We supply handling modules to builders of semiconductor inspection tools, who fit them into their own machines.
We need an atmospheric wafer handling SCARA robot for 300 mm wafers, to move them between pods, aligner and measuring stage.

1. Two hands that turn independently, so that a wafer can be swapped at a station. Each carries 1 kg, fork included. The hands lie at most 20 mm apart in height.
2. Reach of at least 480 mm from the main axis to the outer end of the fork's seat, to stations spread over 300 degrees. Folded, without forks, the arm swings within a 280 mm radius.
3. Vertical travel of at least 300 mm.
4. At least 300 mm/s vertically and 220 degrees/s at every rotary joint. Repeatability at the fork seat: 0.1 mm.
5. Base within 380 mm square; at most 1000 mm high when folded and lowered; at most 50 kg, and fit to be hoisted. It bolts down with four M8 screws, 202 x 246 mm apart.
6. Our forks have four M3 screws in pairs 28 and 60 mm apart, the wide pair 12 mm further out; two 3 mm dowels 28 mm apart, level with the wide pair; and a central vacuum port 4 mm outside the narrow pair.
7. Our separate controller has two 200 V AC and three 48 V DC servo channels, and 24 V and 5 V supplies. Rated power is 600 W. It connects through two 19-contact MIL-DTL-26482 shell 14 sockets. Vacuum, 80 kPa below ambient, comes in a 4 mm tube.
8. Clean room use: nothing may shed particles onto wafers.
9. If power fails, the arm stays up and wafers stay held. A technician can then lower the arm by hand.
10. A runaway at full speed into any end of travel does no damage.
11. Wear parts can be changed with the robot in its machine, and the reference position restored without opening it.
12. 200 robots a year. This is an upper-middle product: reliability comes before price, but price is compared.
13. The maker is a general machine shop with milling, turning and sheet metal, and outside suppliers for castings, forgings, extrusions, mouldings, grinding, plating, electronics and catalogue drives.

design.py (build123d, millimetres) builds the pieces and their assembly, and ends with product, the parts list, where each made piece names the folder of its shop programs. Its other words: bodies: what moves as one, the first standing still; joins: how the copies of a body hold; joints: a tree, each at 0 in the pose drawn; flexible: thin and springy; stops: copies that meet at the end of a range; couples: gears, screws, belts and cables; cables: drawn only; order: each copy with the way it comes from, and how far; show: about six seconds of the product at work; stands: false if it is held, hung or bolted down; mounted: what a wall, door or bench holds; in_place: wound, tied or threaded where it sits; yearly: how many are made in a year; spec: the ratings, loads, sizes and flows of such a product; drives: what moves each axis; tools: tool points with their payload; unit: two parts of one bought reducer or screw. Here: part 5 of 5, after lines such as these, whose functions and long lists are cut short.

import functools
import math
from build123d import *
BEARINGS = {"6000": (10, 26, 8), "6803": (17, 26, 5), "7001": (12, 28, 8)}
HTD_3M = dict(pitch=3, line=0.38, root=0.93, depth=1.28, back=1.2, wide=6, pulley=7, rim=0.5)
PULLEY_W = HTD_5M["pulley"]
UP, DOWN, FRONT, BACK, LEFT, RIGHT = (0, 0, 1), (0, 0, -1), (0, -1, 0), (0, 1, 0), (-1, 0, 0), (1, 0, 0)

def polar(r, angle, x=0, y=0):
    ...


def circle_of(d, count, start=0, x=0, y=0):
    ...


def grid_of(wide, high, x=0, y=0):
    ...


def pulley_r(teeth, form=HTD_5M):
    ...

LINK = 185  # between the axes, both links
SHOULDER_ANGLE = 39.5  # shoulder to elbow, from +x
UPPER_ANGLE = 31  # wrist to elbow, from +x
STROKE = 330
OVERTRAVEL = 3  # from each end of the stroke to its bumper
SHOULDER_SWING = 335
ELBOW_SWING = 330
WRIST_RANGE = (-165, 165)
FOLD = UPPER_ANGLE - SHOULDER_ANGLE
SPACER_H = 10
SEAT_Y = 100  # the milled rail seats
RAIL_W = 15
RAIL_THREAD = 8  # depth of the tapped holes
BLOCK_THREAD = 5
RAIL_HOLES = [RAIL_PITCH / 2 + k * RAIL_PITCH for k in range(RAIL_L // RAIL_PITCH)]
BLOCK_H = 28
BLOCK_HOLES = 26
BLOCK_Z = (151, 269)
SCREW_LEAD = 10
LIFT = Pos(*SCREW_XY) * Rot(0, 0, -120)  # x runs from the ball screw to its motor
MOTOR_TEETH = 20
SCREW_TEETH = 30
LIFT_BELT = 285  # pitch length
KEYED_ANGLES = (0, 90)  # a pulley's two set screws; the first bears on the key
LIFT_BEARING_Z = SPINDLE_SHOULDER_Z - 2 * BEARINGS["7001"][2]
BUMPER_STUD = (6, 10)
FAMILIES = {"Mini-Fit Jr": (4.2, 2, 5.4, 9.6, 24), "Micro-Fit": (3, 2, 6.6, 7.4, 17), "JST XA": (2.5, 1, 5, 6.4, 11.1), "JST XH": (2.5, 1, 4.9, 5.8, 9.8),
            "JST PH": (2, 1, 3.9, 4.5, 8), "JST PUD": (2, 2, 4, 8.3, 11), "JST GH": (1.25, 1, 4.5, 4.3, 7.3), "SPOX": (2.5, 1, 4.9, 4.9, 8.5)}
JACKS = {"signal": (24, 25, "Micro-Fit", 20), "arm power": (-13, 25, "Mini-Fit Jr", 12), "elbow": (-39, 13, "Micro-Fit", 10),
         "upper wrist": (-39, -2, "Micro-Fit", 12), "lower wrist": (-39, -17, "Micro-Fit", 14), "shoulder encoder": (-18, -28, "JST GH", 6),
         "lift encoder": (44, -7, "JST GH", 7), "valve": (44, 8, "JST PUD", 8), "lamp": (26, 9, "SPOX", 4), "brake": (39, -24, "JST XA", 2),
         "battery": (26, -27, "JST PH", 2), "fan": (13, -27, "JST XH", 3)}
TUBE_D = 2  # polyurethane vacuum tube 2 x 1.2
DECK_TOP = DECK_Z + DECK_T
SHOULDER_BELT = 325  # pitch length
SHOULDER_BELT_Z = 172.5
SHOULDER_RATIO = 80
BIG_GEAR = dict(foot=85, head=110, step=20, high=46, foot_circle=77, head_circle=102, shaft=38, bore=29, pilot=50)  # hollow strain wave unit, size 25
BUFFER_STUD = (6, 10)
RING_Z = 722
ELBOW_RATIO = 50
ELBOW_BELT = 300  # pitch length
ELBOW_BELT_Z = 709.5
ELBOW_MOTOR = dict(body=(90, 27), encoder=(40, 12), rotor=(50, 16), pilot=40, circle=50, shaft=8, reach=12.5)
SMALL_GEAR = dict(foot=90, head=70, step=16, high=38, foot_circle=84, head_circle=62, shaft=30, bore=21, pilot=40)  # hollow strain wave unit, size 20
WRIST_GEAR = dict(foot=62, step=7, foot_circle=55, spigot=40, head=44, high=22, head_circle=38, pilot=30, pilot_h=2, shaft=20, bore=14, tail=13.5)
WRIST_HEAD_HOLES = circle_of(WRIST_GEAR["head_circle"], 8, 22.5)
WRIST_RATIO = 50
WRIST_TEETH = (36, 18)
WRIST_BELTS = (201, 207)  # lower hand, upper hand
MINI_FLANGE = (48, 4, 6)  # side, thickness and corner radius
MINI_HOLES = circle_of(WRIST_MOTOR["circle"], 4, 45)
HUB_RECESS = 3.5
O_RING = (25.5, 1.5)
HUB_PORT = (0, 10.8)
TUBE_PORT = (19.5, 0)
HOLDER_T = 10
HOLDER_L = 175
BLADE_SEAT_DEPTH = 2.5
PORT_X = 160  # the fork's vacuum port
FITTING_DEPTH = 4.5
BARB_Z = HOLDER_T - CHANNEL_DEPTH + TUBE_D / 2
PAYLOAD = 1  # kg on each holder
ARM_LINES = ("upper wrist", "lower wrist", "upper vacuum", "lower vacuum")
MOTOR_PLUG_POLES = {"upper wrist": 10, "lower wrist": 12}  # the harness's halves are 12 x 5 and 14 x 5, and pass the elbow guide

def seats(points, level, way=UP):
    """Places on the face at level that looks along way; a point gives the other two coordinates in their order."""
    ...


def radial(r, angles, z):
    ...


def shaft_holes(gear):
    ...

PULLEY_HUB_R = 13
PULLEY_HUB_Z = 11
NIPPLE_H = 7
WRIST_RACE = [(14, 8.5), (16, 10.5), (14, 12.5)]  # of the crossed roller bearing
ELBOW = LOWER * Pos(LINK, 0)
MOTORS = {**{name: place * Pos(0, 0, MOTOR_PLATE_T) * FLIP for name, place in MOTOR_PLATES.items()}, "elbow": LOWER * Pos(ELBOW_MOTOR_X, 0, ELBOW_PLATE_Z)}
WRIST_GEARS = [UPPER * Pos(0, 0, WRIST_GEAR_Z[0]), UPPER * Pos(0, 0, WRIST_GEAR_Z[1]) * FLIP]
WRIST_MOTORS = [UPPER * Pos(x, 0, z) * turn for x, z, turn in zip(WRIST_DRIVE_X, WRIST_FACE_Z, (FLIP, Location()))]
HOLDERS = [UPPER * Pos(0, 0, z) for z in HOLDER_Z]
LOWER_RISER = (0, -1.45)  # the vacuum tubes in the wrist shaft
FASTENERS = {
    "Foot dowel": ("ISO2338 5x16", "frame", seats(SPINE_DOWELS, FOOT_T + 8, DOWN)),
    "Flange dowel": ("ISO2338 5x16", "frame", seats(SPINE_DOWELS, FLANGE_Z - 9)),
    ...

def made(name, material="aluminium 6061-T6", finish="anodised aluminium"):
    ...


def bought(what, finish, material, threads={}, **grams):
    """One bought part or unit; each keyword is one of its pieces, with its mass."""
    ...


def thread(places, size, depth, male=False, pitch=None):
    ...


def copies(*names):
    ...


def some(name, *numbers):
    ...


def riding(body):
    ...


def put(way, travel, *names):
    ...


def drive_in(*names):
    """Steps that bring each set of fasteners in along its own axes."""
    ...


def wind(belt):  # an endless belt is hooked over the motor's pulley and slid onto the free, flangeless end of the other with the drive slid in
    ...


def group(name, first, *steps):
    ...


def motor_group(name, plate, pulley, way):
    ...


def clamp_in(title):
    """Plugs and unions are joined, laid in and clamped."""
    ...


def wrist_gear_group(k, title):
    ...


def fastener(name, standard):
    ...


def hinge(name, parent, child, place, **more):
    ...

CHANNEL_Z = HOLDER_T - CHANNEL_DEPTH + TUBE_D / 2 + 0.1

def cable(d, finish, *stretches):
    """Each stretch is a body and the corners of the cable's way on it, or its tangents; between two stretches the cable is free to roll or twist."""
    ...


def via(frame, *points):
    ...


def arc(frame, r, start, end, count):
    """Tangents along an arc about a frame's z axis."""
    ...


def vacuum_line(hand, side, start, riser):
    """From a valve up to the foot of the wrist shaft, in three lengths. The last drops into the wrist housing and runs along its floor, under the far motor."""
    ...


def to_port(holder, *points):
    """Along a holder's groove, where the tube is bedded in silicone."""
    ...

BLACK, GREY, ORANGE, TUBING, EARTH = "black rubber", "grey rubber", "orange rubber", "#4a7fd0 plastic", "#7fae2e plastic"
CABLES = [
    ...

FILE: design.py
    cable(TUBE_D, TUBING, *vacuum_line("lower", 1, 96, LOWER_RISER), ("upper hand", *via(HOLDERS[1], (*LOWER_RISER, -30), (*LOWER_RISER, 0))),
          ("upper hand", *arc(HOLDERS[1] * Plane((0, (HUB_PORT[1] + LOWER_RISER[1]) / 2, HUB_RECESS + NIPPLE_H), FRONT, LEFT).location,
                              (HUB_PORT[1] - LOWER_RISER[1]) / 2, 0, 180, 4))),  # lower vacuum, to the swivel
    cable(TUBE_D, TUBING, ("lower hand", *to_port(HOLDERS[0], *[(TUBE_PORT[0] + x, 0, CHANNEL_Z - HOLDER_T + FITTING_DEPTH + HUB_RECESS) for x in (4, 7)],
                                                  (TUBE_PORT[0] + 16, 0, CHANNEL_Z)))),  # and on from it
]

SHEET, STAINLESS, ACETAL = "aluminium 5052-H32", "stainless steel 304", "acetal (POM)"
BLACKENED = ("steel C45", "blackened steel")
TURNED_STAINLESS = "stainless steel 303"
HANDS = ((1, "lower"), (2, "upper"))
ORIGIN = [Location()]
HIGH_TENSILE = ("Rail screw", "Block screw", "Gusset back screw", "Gusset foot screw", "Shoulder gear screw", "Column flange screw", "Column foot screw",
                "Column head screw", "Elbow gear screw", "Elbow output screw", "Drum screw", "Near gear screw", "Far gear screw", "Tube screw", "Shaft screw",
                "Ring screw", "Lift set screw", "Spindle set screw", "Shoulder set screw")  # class 10.9, 12.9 or 45H; the others are A2-70
TOOLS = [{"on": f"Blade holder-{k + 1}", "at": tuple((place * Pos(HOLDER_L, 0, BLADE_SEAT_DEPTH)).position), "payload_kg": PAYLOAD}
         for k, place in enumerate(HOLDERS)]
PLUGS = {name: f"{name.capitalize()} plug" for name in JACKS}
PLUG_COPIES = [f"{plug}-1" for plug in PLUGS.values()]
LINK_PLUGS = {name: f"{name.capitalize()} link plug" for name in ("elbow", *ARM_LINES[:2])}
MOTOR_PLUGS = {name: f"{name.capitalize()} motor plug" for name in MOTOR_PLUG_POLES}
CLAMPED = {"Elbow plug clamp-1": ["Elbow link plug-1"], "Wrist plug clamp-1": ["Upper wrist link plug-1", "Lower wrist link plug-1", *some("Tube union", 3, 4)],
           "Forearm plug clamp-1": ["Upper wrist motor plug-1", "Lower wrist motor plug-1", *some("Tube union", 1, 2)]}


def pose(heading, reach, lift, hand, seconds):
    """The wrist stands at reach along heading; one hand points outward and the other is parked."""
    spread = math.degrees(math.acos(reach / (2 * LINK)))
    wrists = {f"{name} wrist": 180 * (name == hand) - spread for name in ("lower", "upper")}
    return {"move": {"lift": lift, "shoulder": heading - spread - SHOULDER_ANGLE, "elbow": 2 * spread - 180 - FOLD, **wrists}, "seconds": seconds}


SHOW = [pose(-40, 90, 40, "lower", 1.2), pose(-40, 230, 40, "lower", 0.35), pose(-40, 345, 40, "lower", 0.45), pose(-40, 345, 55, "lower", 0.3),
        pose(-40, 230, 55, "lower", 0.45),
        pose(-40, 90, 55, "lower", 0.35), pose(150, 90, 300, "upper", 1.3), pose(150, 230, 300, "upper", 0.35), pose(150, 345, 300, "upper", 0.45),
        pose(150, 345, 285, "upper", 0.3),
        pose(150, 230, 285, "upper", 0.45), pose(150, 90, 285, "upper", 0.35),
        {"move": {"lift": 0, "shoulder": 0, "elbow": 0, "lower wrist": 0, "upper wrist": 0}, "seconds": 1.3}]

product = {
    "name": "Wafer handling SCARA robot with two wrists",
    "yearly": 200,
    "pieces": {
        **made("Foot"), **made("Stop bar", "alloy steel 42CrMo4", "blackened steel"), **made("Stop slide", *BLACKENED), **made("Wrist hatch"),
        **made("Backbone", "aluminium 6063-T6", "aluminium"), **made("Cover post", finish="aluminium"), **made("Top flange"), **made("Gap ring", ACETAL, "black plastic"),
        **made("Battery window", "acrylic", "clear"),
        **made("Right cover", STAINLESS, "stainless steel"), **made("Left cover", STAINLESS, "stainless steel"),
        **made("Upper cover", STAINLESS, "stainless steel"),
        **made("Seam link", STAINLESS, "stainless steel"), **made("Tier cleat", SHEET), **made("Connector panel", SHEET),
        **made("Board bracket", SHEET, "black paint"),
        **made("Status board", "FR4", "green plastic"), **made("Junction board", "FR4", "green plastic"), **made("Loop guide", SHEET),
        **made("Loop plate", "aluminium 6063-T6", "aluminium"), **made("Cable clamp", ACETAL, "black plastic"),
        **made("Line clamp", ACETAL, "black plastic"), **made("Wrist plug clamp", ACETAL, "black plastic"), **made("Elbow plug clamp", ACETAL, "black plastic"),
        **made("Forearm plug clamp", ACETAL, "black plastic"), **made("Elbow motor plate", STAINLESS, "stainless steel"),
        **made("Stop post"), **made("Lift base"), **made("Bearing cap"), **made("Motor plate"), **made("Carriage plate"), **made("Deck"), **made("Gusset"),
        **made("Shoulder pulley"), **made("Shoulder guide", ACETAL, "white plastic"), **made("Column flange", *BLACKENED),
        **made("Column", finish="black anodised aluminium"),
        **made("Lower link"), **made("Lower lid", SHEET), **made("Lower plate", SHEET), **made("Belly cover"), **made("Elbow pulley"),
        **made("Elbow ring", finish="#7d6a4e anodised aluminium"),
        **made("Elbow drum"), **made("Elbow guide", ACETAL, "white plastic"), **made("Upper link"), **made("Upper plate", SHEET), **made("Wrist housing"),
        **made("Middle plate"),
        **made("Wrist cover"), **made("Upper lid", SHEET), **made("Wrist motor plate", STAINLESS, "stainless steel"),
        **made("Wrist tube", TURNED_STAINLESS, "blackened steel"), **made("Wrist shaft", TURNED_STAINLESS, "stainless steel"),
        **made("Wrist hub", TURNED_STAINLESS, "#303236 chrome"), **made("Blade holder"), **made("Wrist cap"),
        **bought("AC servo motor 200 V 200 W 0.64 Nm, 60 flange, absolute encoder, 24 V holding brake", "black paint", "aluminium", Lift_stator=1100,
                 Lift_rotor=300),
        **bought("AC servo motor 200 V 200 W 0.64 Nm, top speed 6000 rpm, 60 flange, absolute encoder", "black paint", "aluminium", Shoulder_stator=650, Shoulder_rotor=220),
        **bought("flat servo motor 48 V 150 W 0.42 Nm 3400 rpm, 90 x 27, with a 12 high absolute encoder", "black paint", "aluminium", Elbow_stator=560,
                 Elbow_rotor=150, threads={"Elbow stator": thread(seats(circle_of(ELBOW_MOTOR["circle"], 4), 0), 4, 6.3)}),
        **bought("flat servo motor 48 V 50 W 0.09 Nm 5300 rpm, 42 x 21, 48 flange, with a 12 high absolute encoder", "black paint", "aluminium", Wrist_stator=130,
                 Wrist_rotor=40, threads={"Wrist stator": thread(seats(MINI_HOLES, 0), 3, MINI_FLANGE[1])}),
        **bought("strain wave reducer size 25, 80:1, hollow shaft, sealed, with crossed roller bearing", "steel", "steel", Shoulder_gear_case=700,
                 Shoulder_gear_output=1050, Shoulder_wave_generator=330, threads={
            "Shoulder gear case": thread(seats(circle_of(BIG_GEAR["foot_circle"], 8, 22.5), 0, DOWN), 4, 12),
            "Shoulder gear output": thread(seats(circle_of(BIG_GEAR["head_circle"], 8, 22.5), BIG_GEAR["high"]), 4, 10),
            "Shoulder wave generator": thread(seats(shaft_holes(BIG_GEAR), SHOULDER_BELT_Z + PULLEY_W / 2 - DECK_TOP, DOWN), 3, 8)}),
        **bought("strain wave reducer size 20, 50:1, hollow shaft, sealed, with crossed roller bearing", "steel", "steel", Elbow_gear_case=650,
                 Elbow_gear_output=380, Elbow_wave_generator=190, threads={
            "Elbow gear output": thread(seats(circle_of(SMALL_GEAR["head_circle"], 8, 22.5), SMALL_GEAR["high"]), 3, 10),
            "Elbow wave generator": thread(seats(shaft_holes(SMALL_GEAR), ELBOW_BELT_Z + PULLEY_W / 2 - RING_Z, DOWN), 3, 8)}),
        **bought("strain wave reducer size 11, 50:1, hollow shaft, sealed, with crossed roller bearing", "steel", "steel", Wrist_gear_case=170,
                 Wrist_gear_output=105, Wrist_wave_generator=50, threads={"Wrist gear output": thread(seats(WRIST_HEAD_HOLES, WRIST_GEAR["high"]), 3, 8)}),
        **bought("ball screw 16 x 10, ground, with flanged nut", "steel", "steel", Ball_screw=900, Ball_nut=250, threads={
            "Ball screw": thread([Pos(0, 0, -2 * BEARINGS["7001"][2] + 1)], 12, 14, True, 1)}),
        **bought("bearing lock nut M12x1, self-locking", "steel", "steel", Lock_nut=12, threads={"Lock nut": thread(ORIGIN, 12, 11, False, 1)}),
        **bought("linear guide size 15, 540 long, with two preloaded blocks", "steel", "steel", Rail=780, Rail_block=180, threads={
            "Rail": thread(seats([(0, z) for z in RAIL_HOLES], 0, BACK), 5, RAIL_THREAD),
            "Rail block": thread(seats(grid_of(BLOCK_HOLES, BLOCK_HOLES), -BLOCK_H, FRONT), 4, BLOCK_THREAD)}),
        **bought("angular contact ball bearing 7001, 12 x 28 x 8", "steel", "steel", Thrust_outer_ring=15, Thrust_inner_ring=6),
        **{name: {"bought": "BEARING 6000"} for name in ("Top outer ring", "Top inner ring")},
        **{name: {"bought": "BEARING 6803"} for name in ("Shaft outer ring", "Shaft inner ring")},
        **bought("timing pulley HTD 5M, 20 teeth, bore 14 with keyway", "aluminium", "aluminium", Motor_pulley=27,
                 threads={"Motor pulley": thread(radial(PULLEY_HUB_R, KEYED_ANGLES, PULLEY_HUB_Z), 4, 6)}),
        **bought("timing pulley HTD 5M, 30 teeth, no flanges, bore 10 with keyway", "aluminium", "aluminium", Spindle_pulley=40,
                 threads={"Spindle pulley": thread(radial(pulley_r(SCREW_TEETH), KEYED_ANGLES, 0), 4, pulley_r(SCREW_TEETH) - 5)}),
        **bought("timing pulley HTD 5M, 20 teeth, bore 8", "aluminium", "aluminium", Elbow_motor_pulley=20,
                 threads={"Elbow motor pulley": thread(radial(pulley_r(MOTOR_TEETH), [0], 0), 4, pulley_r(MOTOR_TEETH) - 4)}),
        **bought("timing pulley HTD 3M, 36 teeth, no flanges, bore 20", "aluminium", "aluminium", Wrist_gear_pulley=10,
                 threads={"Wrist gear pulley": thread(radial(pulley_r(WRIST_TEETH[0], HTD_3M), KEYED_ANGLES, 0), 3, 6.8)}),
        **bought("timing pulley HTD 3M, 18 teeth, bore 6", "aluminium", "aluminium", Wrist_pulley=4,
                 threads={"Wrist pulley": thread(radial(pulley_r(WRIST_TEETH[1], HTD_3M), [0], 0), 3, 5.2)}),
        **bought(f"timing belt HTD {LIFT_BELT}-5M-9", "black rubber", "rubber", Lift_belt=10),
        **bought(f"timing belt HTD {SHOULDER_BELT}-5M-9", "black rubber", "rubber", Shoulder_belt=11),
        **bought(f"timing belt HTD {ELBOW_BELT}-5M-9", "black rubber", "rubber", Elbow_belt=10),
        **bought(f"timing belt HTD {WRIST_BELTS[0]}-3M-6", "black rubber", "rubber", Short_wrist_belt=3),
        **bought(f"timing belt HTD {WRIST_BELTS[1]}-3M-6", "black rubber", "rubber", Long_wrist_belt=3),
        **bought("urethane bumper 20 x 15, 95 Shore A, on a steel base with M6 stud", "#b5651d plastic", "TPU", Bumper=11,
                 threads={"Bumper": thread(ORIGIN, *BUMPER_STUD, True)}),
        **bought("urethane bumper 22 x 40, 95 Shore A, with M6 stud", "#b5651d plastic", "TPU", Stop_buffer=22,
                 threads={"Stop buffer": thread(ORIGIN, *BUFFER_STUD, True)}),
        **bought("urethane bumper 16 x 25, 95 Shore A, plain", "#b5651d plastic", "TPU", Stop_spring=6),
        **bought("shoulder screw 8 x 8, M6, class 12.9", "blackened steel", "steel", Stop_bar_screw=11, threads={"Stop bar screw": thread(ORIGIN, 6, 10, True)}),
        "Wave washer": {"bought": "wave washer for a 26 bearing, 21 x 25.5 x 0.3, 2.5 high", "finish": "steel", "material": "spring steel", "grams": 0.4,
                        "flexible": True},
        "Swivel seal": {"bought": f"ORING {O_RING[0]}x{O_RING[1]}", "material": "rubber FKM"},
        **bought("fan 60 x 20, 24 V 2 W", "black plastic", "PBT", Fan=55),
        **bought("filter guard for a 60 fan, with fine-dust cartridge", "black plastic", "PBT", Fan_filter=12),
        **bought("two-station vacuum manifold with 24 V 1 W normally open 3/2 valves of 0.4 bore, and vacuum sensors", "grey plastic", "aluminium", Valve_manifold=55,
                 Vacuum_valve=12, Vacuum_sensor=5),
        **bought("lithium battery pack 3.6 V with lead and keyed plug, protected", "white plastic", "PVC", Battery=14),
        **bought("flange socket MIL-DTL-26482 14-19, key N, 600 V 7.5 A", "nickel", "aluminium", Motor_socket=30),
        **bought("flange socket MIL-DTL-26482 14-19, key W, 600 V 7.5 A", "nickel", "aluminium", Signal_socket=30),
        **bought("bulkhead union for 4 mm vacuum tube, M6", "nickel", "brass", Vacuum_union=8, threads={"Vacuum union": thread(ORIGIN, 6, 10, True)}),
        **bought("barbed fitting M3 for 2 mm vacuum tube", "nickel", "brass", Vacuum_nipple=0.6, threads={"Vacuum nipple": thread(ORIGIN, 3, 2.8, True)}),
        **bought("swivel elbow fitting M3 for 2 mm vacuum tube", "nickel", "brass", Vacuum_elbow=1, threads={"Vacuum elbow": thread(ORIGIN, 3, 2.8, True)}),
        **bought("hexagon spacer M3 x 10, male and female", "nickel", "brass", Junction_spacer=2,
                 threads={"Junction spacer": thread(ORIGIN, 3, 5, True) + thread([Pos(0, 0, SPACER_H)], 3, 7)}),
        **bought("hexagon spacer M3 x 10, tapped through, stainless", "steel", "stainless steel", Status_spacer=2,
                 threads={"Status spacer": thread([Pos(0, 0, SPACER_H)], 3, SPACER_H)}),
        **bought("cable clip 4.7 (3/16 inch), nylon", "white plastic", "PA6", Elbow_clip=0.6),
        **bought("cable clip 4.4, nylon", "white plastic", "PA6", Lead_clip=0.5),

        **bought("straight union for 2 mm vacuum tube", "white plastic", "PBT", Tube_union=0.2),
        **bought("tact switch 6 x 6, through-hole, 16 high with its cap", "black plastic", "PA6", Release_button=0.6),
        **bought("JST PH connector, 4 poles, side entry", "white plastic", "PA6", Status_plug=1),
        **{PLUGS[name]: {"bought": f"{family} connector, keyed, {poles} poles", "finish": "black plastic" if "Fit" in family else "white plastic",
                         "material": "PA6", "grams": round(poles * FAMILIES[family][0] / 6, 1)} for name, (_, _, family, poles) in JACKS.items()},
        **{plug: {"bought": f"Micro-Fit in-line plug and socket, keyed, {JACKS[name][3]} poles", "finish": "black plastic", "material": "PA6",
                  "grams": JACKS[name][3] / 2} for name, plug in LINK_PLUGS.items()},
        **{plug: {"bought": f"Hirose DF11 in-line plug and socket, keyed, {MOTOR_PLUG_POLES[name]} poles", "finish": "black plastic", "material": "PA6",
                  "grams": MOTOR_PLUG_POLES[name] / 8} for name, plug in MOTOR_PLUGS.items()},
        **{name: fastener(name, standard) for name, (standard, _, _) in FASTENERS.items()},
    },
    "bodies": {
        "frame": ["Foot-1"],
        "carriage": ["Carriage plate-1", "Deck-1", "Stop bar-1", *some("Gusset", 1, 2), *some("Rail block", 1, 2, 3, 4), *some("Bumper", 1, 2), "Ball nut-1",
                     "Cable clamp-2", "Loop guide-1", "Motor plate-2", *some("Stop buffer", 1, 2), *some("Stop bar screw", 1, 2),
                     "Shoulder stator-1", "Shoulder gear case-1", "Shoulder belt-1", *riding("carriage")],
        "lower link": ["Lower link-1", "Column-1", "Column flange-1", "Shoulder gear output-1", "Shoulder guide-1", "Lower lid-1", "Lower plate-1",
                       "Belly cover-1", *some("Line clamp", 1, 2), "Elbow clip-1", "Elbow plug clamp-1", *CLAMPED["Elbow plug clamp-1"],
                       "Wrist plug clamp-1", *CLAMPED["Wrist plug clamp-1"], "Stop slide-1", *some("Stop spring", 1, 2),
                       "Elbow motor plate-1", "Elbow stator-1", "Elbow belt-1", "Elbow gear case-1", "Elbow ring-1", *riding("lower link")],
        "upper link": ["Upper link-1", "Upper plate-1", "Wrist housing-1", "Middle plate-1", "Wrist cover-1", "Wrist hatch-1",
                       "Upper lid-1", "Elbow drum-1", "Elbow gear output-1", "Elbow guide-1", "Line clamp-3", "Forearm plug clamp-1", *CLAMPED["Forearm plug clamp-1"],
                       *some("Wrist stator", 1, 2), *some("Wrist gear case", 1, 2), "Short wrist belt-1", "Long wrist belt-1",
                       "Wrist motor plate-1", *riding("upper link")],
        "lower hand": ["Blade holder-1", "Wrist tube-1", "Wrist gear output-1", "Shaft outer ring-1", "Wave washer-1", *some("Swivel seal", 1, 2),
                       *some("Vacuum elbow", 1, 3), *riding("lower hand")],
        "upper hand": ["Blade holder-2", "Wrist shaft-1", "Wrist hub-1", "Wrist gear output-2", "Shaft inner ring-1", "Wrist cap-1", "Vacuum elbow-2",
                       "Vacuum nipple-1", *riding("upper hand")],
        "ball screw": ["Ball screw-1", *some("Thrust inner ring", 1, 2), "Top inner ring-1", "Lock nut-1", "Spindle pulley-1", *riding("ball screw")],
        "lift rotor": ["Lift rotor-1", "Motor pulley-1", *riding("lift rotor")],
        "shoulder input": ["Shoulder wave generator-1", "Shoulder pulley-1", *riding("shoulder input")],
        "shoulder rotor": ["Shoulder rotor-1", "Motor pulley-2", *riding("shoulder rotor")],
        "elbow input": ["Elbow wave generator-1", "Elbow pulley-1", *riding("elbow input")],
        "elbow rotor": ["Elbow rotor-1", "Elbow motor pulley-1", *riding("elbow rotor")],
        **{f"{hand} wrist input": [f"Wrist wave generator-{k}", f"Wrist gear pulley-{k}", *riding(f"{hand} wrist input")] for k, hand in HANDS},
        **{f"{hand} wrist rotor": [f"Wrist rotor-{k}", f"Wrist pulley-{k}", *riding(f"{hand} wrist rotor")] for k, hand in HANDS},
    },
    "joins": [
        *[[dowel, "Backbone-1", "press"] for dowel in copies("Foot dowel", "Flange dowel")],
        *[[dowel, "Lift base-1", "press"] for dowel in copies("Lift base dowel")], *[[dowel, "Upper link-1", "press"] for dowel in copies("Middle dowel")],
        *[[dowel, "Deck-1", "press"] for dowel in copies("Deck dowel")], *[[dowel, "Column-1", "press"] for dowel in copies("Column dowel")],
        ["Shoulder stop pin-1", "Column flange-1", "press"], ["Drum stop pin-1", "Elbow drum-1", "press"],
        ["Drum dowel-1", "Elbow drum-1", "press"], ["Tube stop pin-1", "Wrist tube-1", "press"], ["Shaft stop pin-1", "Wrist shaft-1", "press"],
        ["Lower holder dowel-1", "Wrist tube-1", "press"], ["Upper holder dowel-1", "Wrist hub-1", "press"],
        ["Top inner ring-1", "Ball screw-1", "press"],  # the journal is k5, and is drawn at its nominal size
        *[[plug, "Junction board-1", "solder"] for plug in PLUG_COPIES], *[[part, "Status board-1", "solder"] for part in ("Status plug-1", "Release button-1")],
    ],
    "joints": [
        {"name": "lift", "type": "slide", "on": "frame", "moves": "carriage", "at": (0, SEAT_Y - RAIL_W / 2, sum(BLOCK_Z) / 2), "axis": UP,
         "range": [-OVERTRAVEL, STROKE + OVERTRAVEL]},  # the controller keeps to the stroke
        hinge("shoulder", "carriage", "lower link", Pos(0, 0, DECK_TOP + BIG_GEAR["step"]),
              range=[-SHOULDER_SWING / 2 - SHOULDER_ANGLE, SHOULDER_SWING / 2 - SHOULDER_ANGLE]),
        hinge("elbow", "lower link", "upper link", ELBOW * Pos(0, 0, RING_Z + SMALL_GEAR["step"]), range=[-ELBOW_SWING / 2 - FOLD, ELBOW_SWING / 2 - FOLD]),
        hinge("lower wrist", "upper link", "lower hand", WRIST_GEARS[0] * Pos(0, 0, WRIST_RACE[1][1]), range=WRIST_RANGE),
        hinge("upper wrist", "upper link", "upper hand", WRIST_GEARS[1] * Pos(0, 0, WRIST_RACE[1][1]), range=WRIST_RANGE),
        hinge("ball screw", "frame", "ball screw", LIFT * Pos(0, 0, LIFT_BEARING_Z)),
        hinge("lift rotor", "frame", "lift rotor", MOTORS["lift"]),
        hinge("shoulder input", "carriage", "shoulder input", Pos(0, 0, DECK_TOP)),
        hinge("shoulder rotor", "carriage", "shoulder rotor", MOTORS["shoulder"]),
        hinge("elbow input", "lower link", "elbow input", ELBOW * Pos(0, 0, RING_Z)),
        hinge("elbow rotor", "lower link", "elbow rotor", MOTORS["elbow"]),
        *[hinge(f"{hand} wrist input", "upper link", f"{hand} wrist input", place) for hand, place in zip(("lower", "upper"), WRIST_GEARS)],
        *[hinge(f"{hand} wrist rotor", "upper link", f"{hand} wrist rotor", place) for hand, place in zip(("lower", "upper"), WRIST_MOTORS)],
    ],
    # Shoulder, elbow and both wrists have stop pins a few degrees beyond their ranges. The buffered bar and slide are listed where they rest
    "stops": [{"joint": "lift", "at": -OVERTRAVEL, "between": ["Bumper-1", "Stop post-1"]},
              {"joint": "lift", "at": STROKE + OVERTRAVEL, "between": ["Bumper-2", "Top flange-1"]}],
    "couples": [
        {"follows": "ball screw", "drive": "lift", "ratio": -360 / SCREW_LEAD, "between": ["Ball screw-1", "Ball nut-1"], "unit": True},
        {"follows": "lift rotor", "drive": "ball screw", "between": ["Motor pulley-1", "Spindle pulley-1"], "belt": "Lift belt-1"},
        {"follows": "shoulder input", "drive": "shoulder", "ratio": -SHOULDER_RATIO, "between": ["Shoulder wave generator-1", "Shoulder gear output-1"],
         "unit": True},
        {"follows": "shoulder rotor", "drive": "shoulder input", "between": ["Motor pulley-2", "Shoulder pulley-1"], "belt": "Shoulder belt-1"},
        {"follows": "elbow input", "drive": "elbow", "ratio": -ELBOW_RATIO, "between": ["Elbow wave generator-1", "Elbow gear output-1"], "unit": True},
        {"follows": "elbow rotor", "drive": "elbow input", "between": ["Elbow motor pulley-1", "Elbow pulley-1"], "belt": "Elbow belt-1"},
        *[{"follows": f"{hand} wrist input", "drive": f"{hand} wrist", "ratio": -WRIST_RATIO, "between": [f"Wrist wave generator-{k}", f"Wrist gear output-{k}"],
           "unit": True} for k, hand in HANDS],
        *[{"follows": f"{hand} wrist rotor", "drive": f"{hand} wrist input", "between": [f"Wrist pulley-{k}", f"Wrist gear pulley-{k}"], "belt": belt}
          for (k, hand), belt in zip(HANDS, ("Short wrist belt-1", "Long wrist belt-1"))],
    ],
    "drives": [
        {"joint": "lift", "by": ["Lift stator-1", "Lift rotor-1"], "rated": 400, "peak": 1000, "speed": 330, "brake": True},
        {"joint": "shoulder", "by": ["Shoulder stator-1", "Shoulder rotor-1"], "rated": 40, "peak": 80, "speed": 280, "brake": False},
        {"joint": "elbow", "by": ["Elbow stator-1", "Elbow rotor-1"], "rated": 20, "peak": 40, "speed": 250, "brake": False},
        {"joint": "lower wrist", "by": ["Wrist stator-1", "Wrist rotor-1"], "rated": 3.4, "peak": 6.2, "speed": 300, "brake": False},
        {"joint": "upper wrist", "by": ["Wrist stator-2", "Wrist rotor-2"], "rated": 3.4, "peak": 6.2, "speed": 300, "brake": False},
    ],
    "tools": TOOLS,
    "cables": CABLES,
    "order": [
        group("backbone", ["Backbone-1"], put(FRONT, 80, "Rail-1", *some("Rail block", 1, 3)), put(FRONT, 80, "Rail-2", *some("Rail block", 2, 4)),
              *drive_in("Rail screw", "Foot dowel", "Flange dowel"),
              put(LEFT, 20, "Loop plate-1"), *drive_in("Loop plate screw")),
        motor_group("lift", "Motor plate-1", "Motor pulley-1", UP),
        group("ball screw", ["Ball screw-1", "Ball nut-1"], put(UP, 20, "Top outer ring-1", "Top inner ring-1")),  # the deck's bore passes this bearing
        group("lift drive", ["Lift base-1"], *[put(UP, 30, f"Thrust outer ring-{k}", f"Thrust inner ring-{k}") for k in (1, 2)], put(UP, 20, "Bearing cap-1"),
              *drive_in("Bearing cap screw"),
              put(UP, 60, "@ball screw"), put(DOWN, 40, "Lock nut-1"), put(tuple(LIFT.x_axis.direction), 10, "Spindle key-1"),
              put(DOWN, 30, "Spindle pulley-1"), *drive_in("Spindle set screw"),
              put(UP, 60, "@lift motor"), wind("Lift belt-1"), *drive_in("Lift plate washer", "Lift plate screw", "Lift base dowel")),
        group("junction board", ["Junction board-1"], put(UP, 20, *PLUG_COPIES)),
        motor_group("shoulder", "Motor plate-2", "Motor pulley-2", UP),
        group("carriage", ["Deck-1"], *drive_in("Deck dowel"), put(BACK, 20, "Carriage plate-1"), *drive_in("Deck screw"), put(UP, 110, *some("Gusset", 1, 2)),
              *drive_in("Gusset foot screw", "Gusset back screw"), put(DOWN, 20, "Bumper-1"),
              put(UP, 130, "Shoulder gear case-1", "Shoulder gear output-1", "Shoulder wave generator-1"), *drive_in("Shoulder gear screw"),
              put(DOWN, 60, "Shoulder pulley-1"), *drive_in("Shoulder pulley screw"), put(BACK, 10, "Loop guide-1"), put(BACK, 10, "Cable clamp-2"),
              *drive_in("Moving clamp screw")),
        group("column", ["Column-1"], put(DOWN, 20, "Column dowel-1"), put(UP, 20, "Column dowel-2"), put(DOWN, 20, "Column flange-1"),
              *drive_in("Column foot screw", "Shoulder stop pin")),
        group("stop bar", ["Stop bar-1"], put(LEFT, 20, "Stop buffer-1"), put(RIGHT, 20, "Stop buffer-2")),
        group("flange", ["Top flange-1"], put(DOWN, 20, "Gap ring-1"), *drive_in("Gap ring screw")),
        motor_group("elbow", "Elbow motor plate-1", "Elbow motor pulley-1", DOWN),
        group("lower plate", ["Lower plate-1"], put(UP, 20, "Line clamp-2"), *drive_in("Plate clamp screw")),
        group("lower link", ["Lower link-1"], put(UP, 30, "Stop slide-1"), put(UP, 30, *some("Stop spring", 1, 2)),
              put(UP, 30, "Elbow gear case-1", "Elbow gear output-1", "Elbow wave generator-1"), *drive_in("Elbow gear screw"),
              put(UP, 50, "Elbow ring-1"), *drive_in("Ring screw"), put(DOWN, 50, "Elbow pulley-1"), *drive_in("Elbow pulley screw"),
              put(DOWN, 50, "@elbow motor"), wind("Elbow belt-1"),
              *drive_in("Elbow plate washer", "Elbow plate screw"), put(DOWN, 30, "@lower plate"), *drive_in("Lower plate screw"),
              put(DOWN, 20, "Belly cover-1"), *drive_in("Belly screw")),
        wrist_gear_group(1, "Near"), wrist_gear_group(2, "Far"),
        group("wrist motor 1", ["Wrist stator-1", "Wrist rotor-1"], put(DOWN, 20, "Wrist pulley-1"), *drive_in("Near set screw")),
        group("wrist motor 2", ["Wrist motor plate-1"], put(DOWN, 30, "Wrist stator-2", "Wrist rotor-2"), *drive_in("Far motor screw"),
              put(UP, 20, "Wrist pulley-2"), *drive_in("Far set screw")),
        group("drum", ["Elbow drum-1"], put(DOWN, 20, "Drum stop pin-1"), *drive_in("Drum dowel")),
        group("middle plate", ["Middle plate-1"], put(DOWN, 30, "@wrist gear 1"), *drive_in("Near gear screw"), put(DOWN, 40, "@wrist motor 1"),
              wind("Short wrist belt-1"), *drive_in("Near motor washer", "Near motor screw")),
        group("wrist tube", ["Wrist tube-1"], *drive_in("Tube stop pin", "Tube plug", "Lower holder dowel"),
              *[{"put": [seal], "in_place": "opened"} for seal in some("Swivel seal", 1, 2)]),
        group("wrist shaft", ["Wrist shaft-1"], *drive_in("Shaft stop pin", "Hub key")),
        group("wrist hub", ["Wrist hub-1"], *drive_in("Upper holder dowel")),
        group("upper link", ["Upper link-1"], put(DOWN, 40, "@wrist gear 2"), *drive_in("Far gear screw", "Middle dowel"),
              put(UP, 90, "@wrist motor 2"), wind("Long wrist belt-1"), *drive_in("Far plate screw"), put(UP, 60, "@middle plate"), *drive_in("Middle screw"),
              put(DOWN, 40, "Upper plate-1"), *drive_in("Upper plate screw"),
              put(UP, 10, "Wave washer-1"), put(UP, 10, "Shaft outer ring-1", "Shaft inner ring-1"), put(UP, 20, "@wrist tube"), *drive_in("Tube screw"),
              put(UP, 10, "Vacuum elbow-3"), put((*polar(-1, UPPER_ANGLE), 0), 150, "Wrist cover-1"), *drive_in("Wrist cover screw"),
              put(UP, 30, "Wrist hatch-1"), *drive_in("Wrist hatch screw"), put(DOWN, 125, "@wrist shaft"), *drive_in("Shaft screw"),
              put(DOWN, 40, "Wrist housing-1"), *drive_in("Housing screw", "Housing long screw")),
        group("right cover", ["Right cover-1"], put(LEFT, 10, *some("Tier cleat", 1, 2)), *drive_in("Right cleat screw")),
        group("left cover", ["Left cover-1"], put(RIGHT, 10, *some("Tier cleat", 3, 4)), *drive_in("Left cleat screw")),
        group("panel", ["Connector panel-1"], put(BACK, 30, "Motor socket-1", "Signal socket-1"), *drive_in("Socket screw", "Panel earth screw"),
              put(BACK, 20, "Vacuum union-1"), *drive_in("Panel earth washer", "Earth nut", "Union nut"), put(FRONT, 20, "Fan-1"), put(BACK, 20, "Fan filter-1"),
              *drive_in("Fan screw", "Fan nut")),
        group("status board", ["Status board-1"], put(RIGHT, 10, "Status plug-1", "Release button-1")),
        group("bracket", ["Board bracket-1"], put(LEFT, 30, *some("Status spacer", 1, 2)), *drive_in("Status spacer screw"), put(LEFT, 30, "@status board"),
              *drive_in("Status board screw")),
        {"put": ["Foot-1"]}, put(UP, 20, "@backbone"), *drive_in("Foot screw", "Frame earth washer", "Frame earth screw"),
        put(UP, 20, "Cover post-1", "Stop post-1"), *drive_in("Post screw"), put(UP, 60, "@lift drive"), *drive_in("Lift base screw"),
        put(BACK, 10, *some("Lead clip", 1, 2, 3)), put(RIGHT, 10, *some("Lead clip", 4, 5, 6)),
        *drive_in("Lead clip screw"),
        put(UP, 60, "Valve manifold-1", *some("Vacuum valve", 1, 2), *some("Vacuum sensor", 1, 2)),
        *drive_in("Manifold screw"),
        put(UP, 30, *some("Junction spacer", 1, 2, 3, 4)), put(UP, 40, "@junction board"), *drive_in("Junction board screw"),
        put(BACK, 40, "@panel"), *drive_in("Panel screw"),  # its leads are laid and plugged while the frame stands open
        put(UP, 540, "@carriage"), put(FRONT, 32, *copies("Block screw")[8:]), {"put": copies("Block screw")[:8], "path": [(0, -45, 0), (-220, 0, 0)]},
        *drive_in("Nut screw"), put(FRONT, 20, "Cable clamp-1"), *drive_in("Fixed clamp screw"),
        put(UP, 100, "Shoulder guide-1"), put(UP, 400, "@column"), *drive_in("Column flange screw"), put(UP, 60, "@stop bar"),
        put(FRONT, 32, *some("Stop bar screw", 1, 2)), put(UP, 20, "Bumper-2"),
        put(UP, 130, "@shoulder motor"), wind("Shoulder belt-1"), *drive_in("Shoulder plate washer", "Shoulder plate screw"),
        put(UP, 60, "@flange"), *drive_in("Flange screw", "Post head screw"),
        put(UP, 20, "Battery-1"), put(UP, 10, "Battery window-1"), *drive_in("Window screw"),
        put(UP, 40, "@lower link"), *drive_in("Column head screw"), put(UP, 40, "Line clamp-1", "Elbow clip-1"), *drive_in("Floor clamp screw", "Floor clip screw"),
        *clamp_in("Wrist"), *clamp_in("Elbow"), put(UP, 60, "Lower lid-1"), *drive_in("Lower lid screw"),
        put(UP, 70, "Elbow guide-1"), put(UP, 50, "@drum"), *drive_in("Elbow output screw"), put(UP, 50, "@upper link"), *drive_in("Drum screw"),
        put(UP, 45, "Line clamp-3"), *drive_in("Forearm clamp screw"), *clamp_in("Forearm"),
        put(UP, 20, "Upper lid-1"), *drive_in("Upper lid screw"),
        put(UP, 35, "Blade holder-1"), *drive_in("Lower holder screw"), put(UP, 10, "Vacuum elbow-1"), put(UP, 45, "@wrist hub"), *drive_in("Hub nut"),
        put(UP, 10, "Vacuum nipple-1"), put(UP, 20, "Blade holder-2"), *drive_in("Upper holder screw"), put(UP, 10, "Vacuum elbow-2"),
        put(UP, 10, "Wrist cap-1"), *drive_in("Wrist cap screw"),
        put(RIGHT, 160, "@right cover"), put(LEFT, 160, "@left cover"), put(RIGHT, 160, "Upper cover-1"), put(LEFT, 160, "Upper cover-2"),
        put(FRONT, 10, *some("Seam link", 1, 2, 3, 4)),
        *drive_in("Front cover screw", "Back cover screw", "Lap screw", "Tier screw"), put(RIGHT, 40, "@bracket"),
        *drive_in("Bracket screw"),
    ],
    "show": SHOW,
    "stands": False,
    "mounted": ["Foot-1"],
    "spec": {
        "grams": 42000,
        "volts": 200,
        "watts": 600,
        # Only the last stretch of each vacuum line, from the fitting's barb to the blade seat, is listed; the tubes before it stand under "cables"
        "flows": [{"of": "air", "bar": -0.8, "in": tuple((place * Pos(PORT_X, 0, BLADE_SEAT_DEPTH + 0.5)).position),
                   "out": tuple((place * Pos(PORT_X - 3.5, 0, BARB_Z)).position), "bore": 0.7}
                  for place in HOLDERS],
        "loads": [{"on": tool["on"], "newtons": 10 * PAYLOAD, "way": DOWN, "at": tool["at"]} for tool in TOOLS],
    },
}
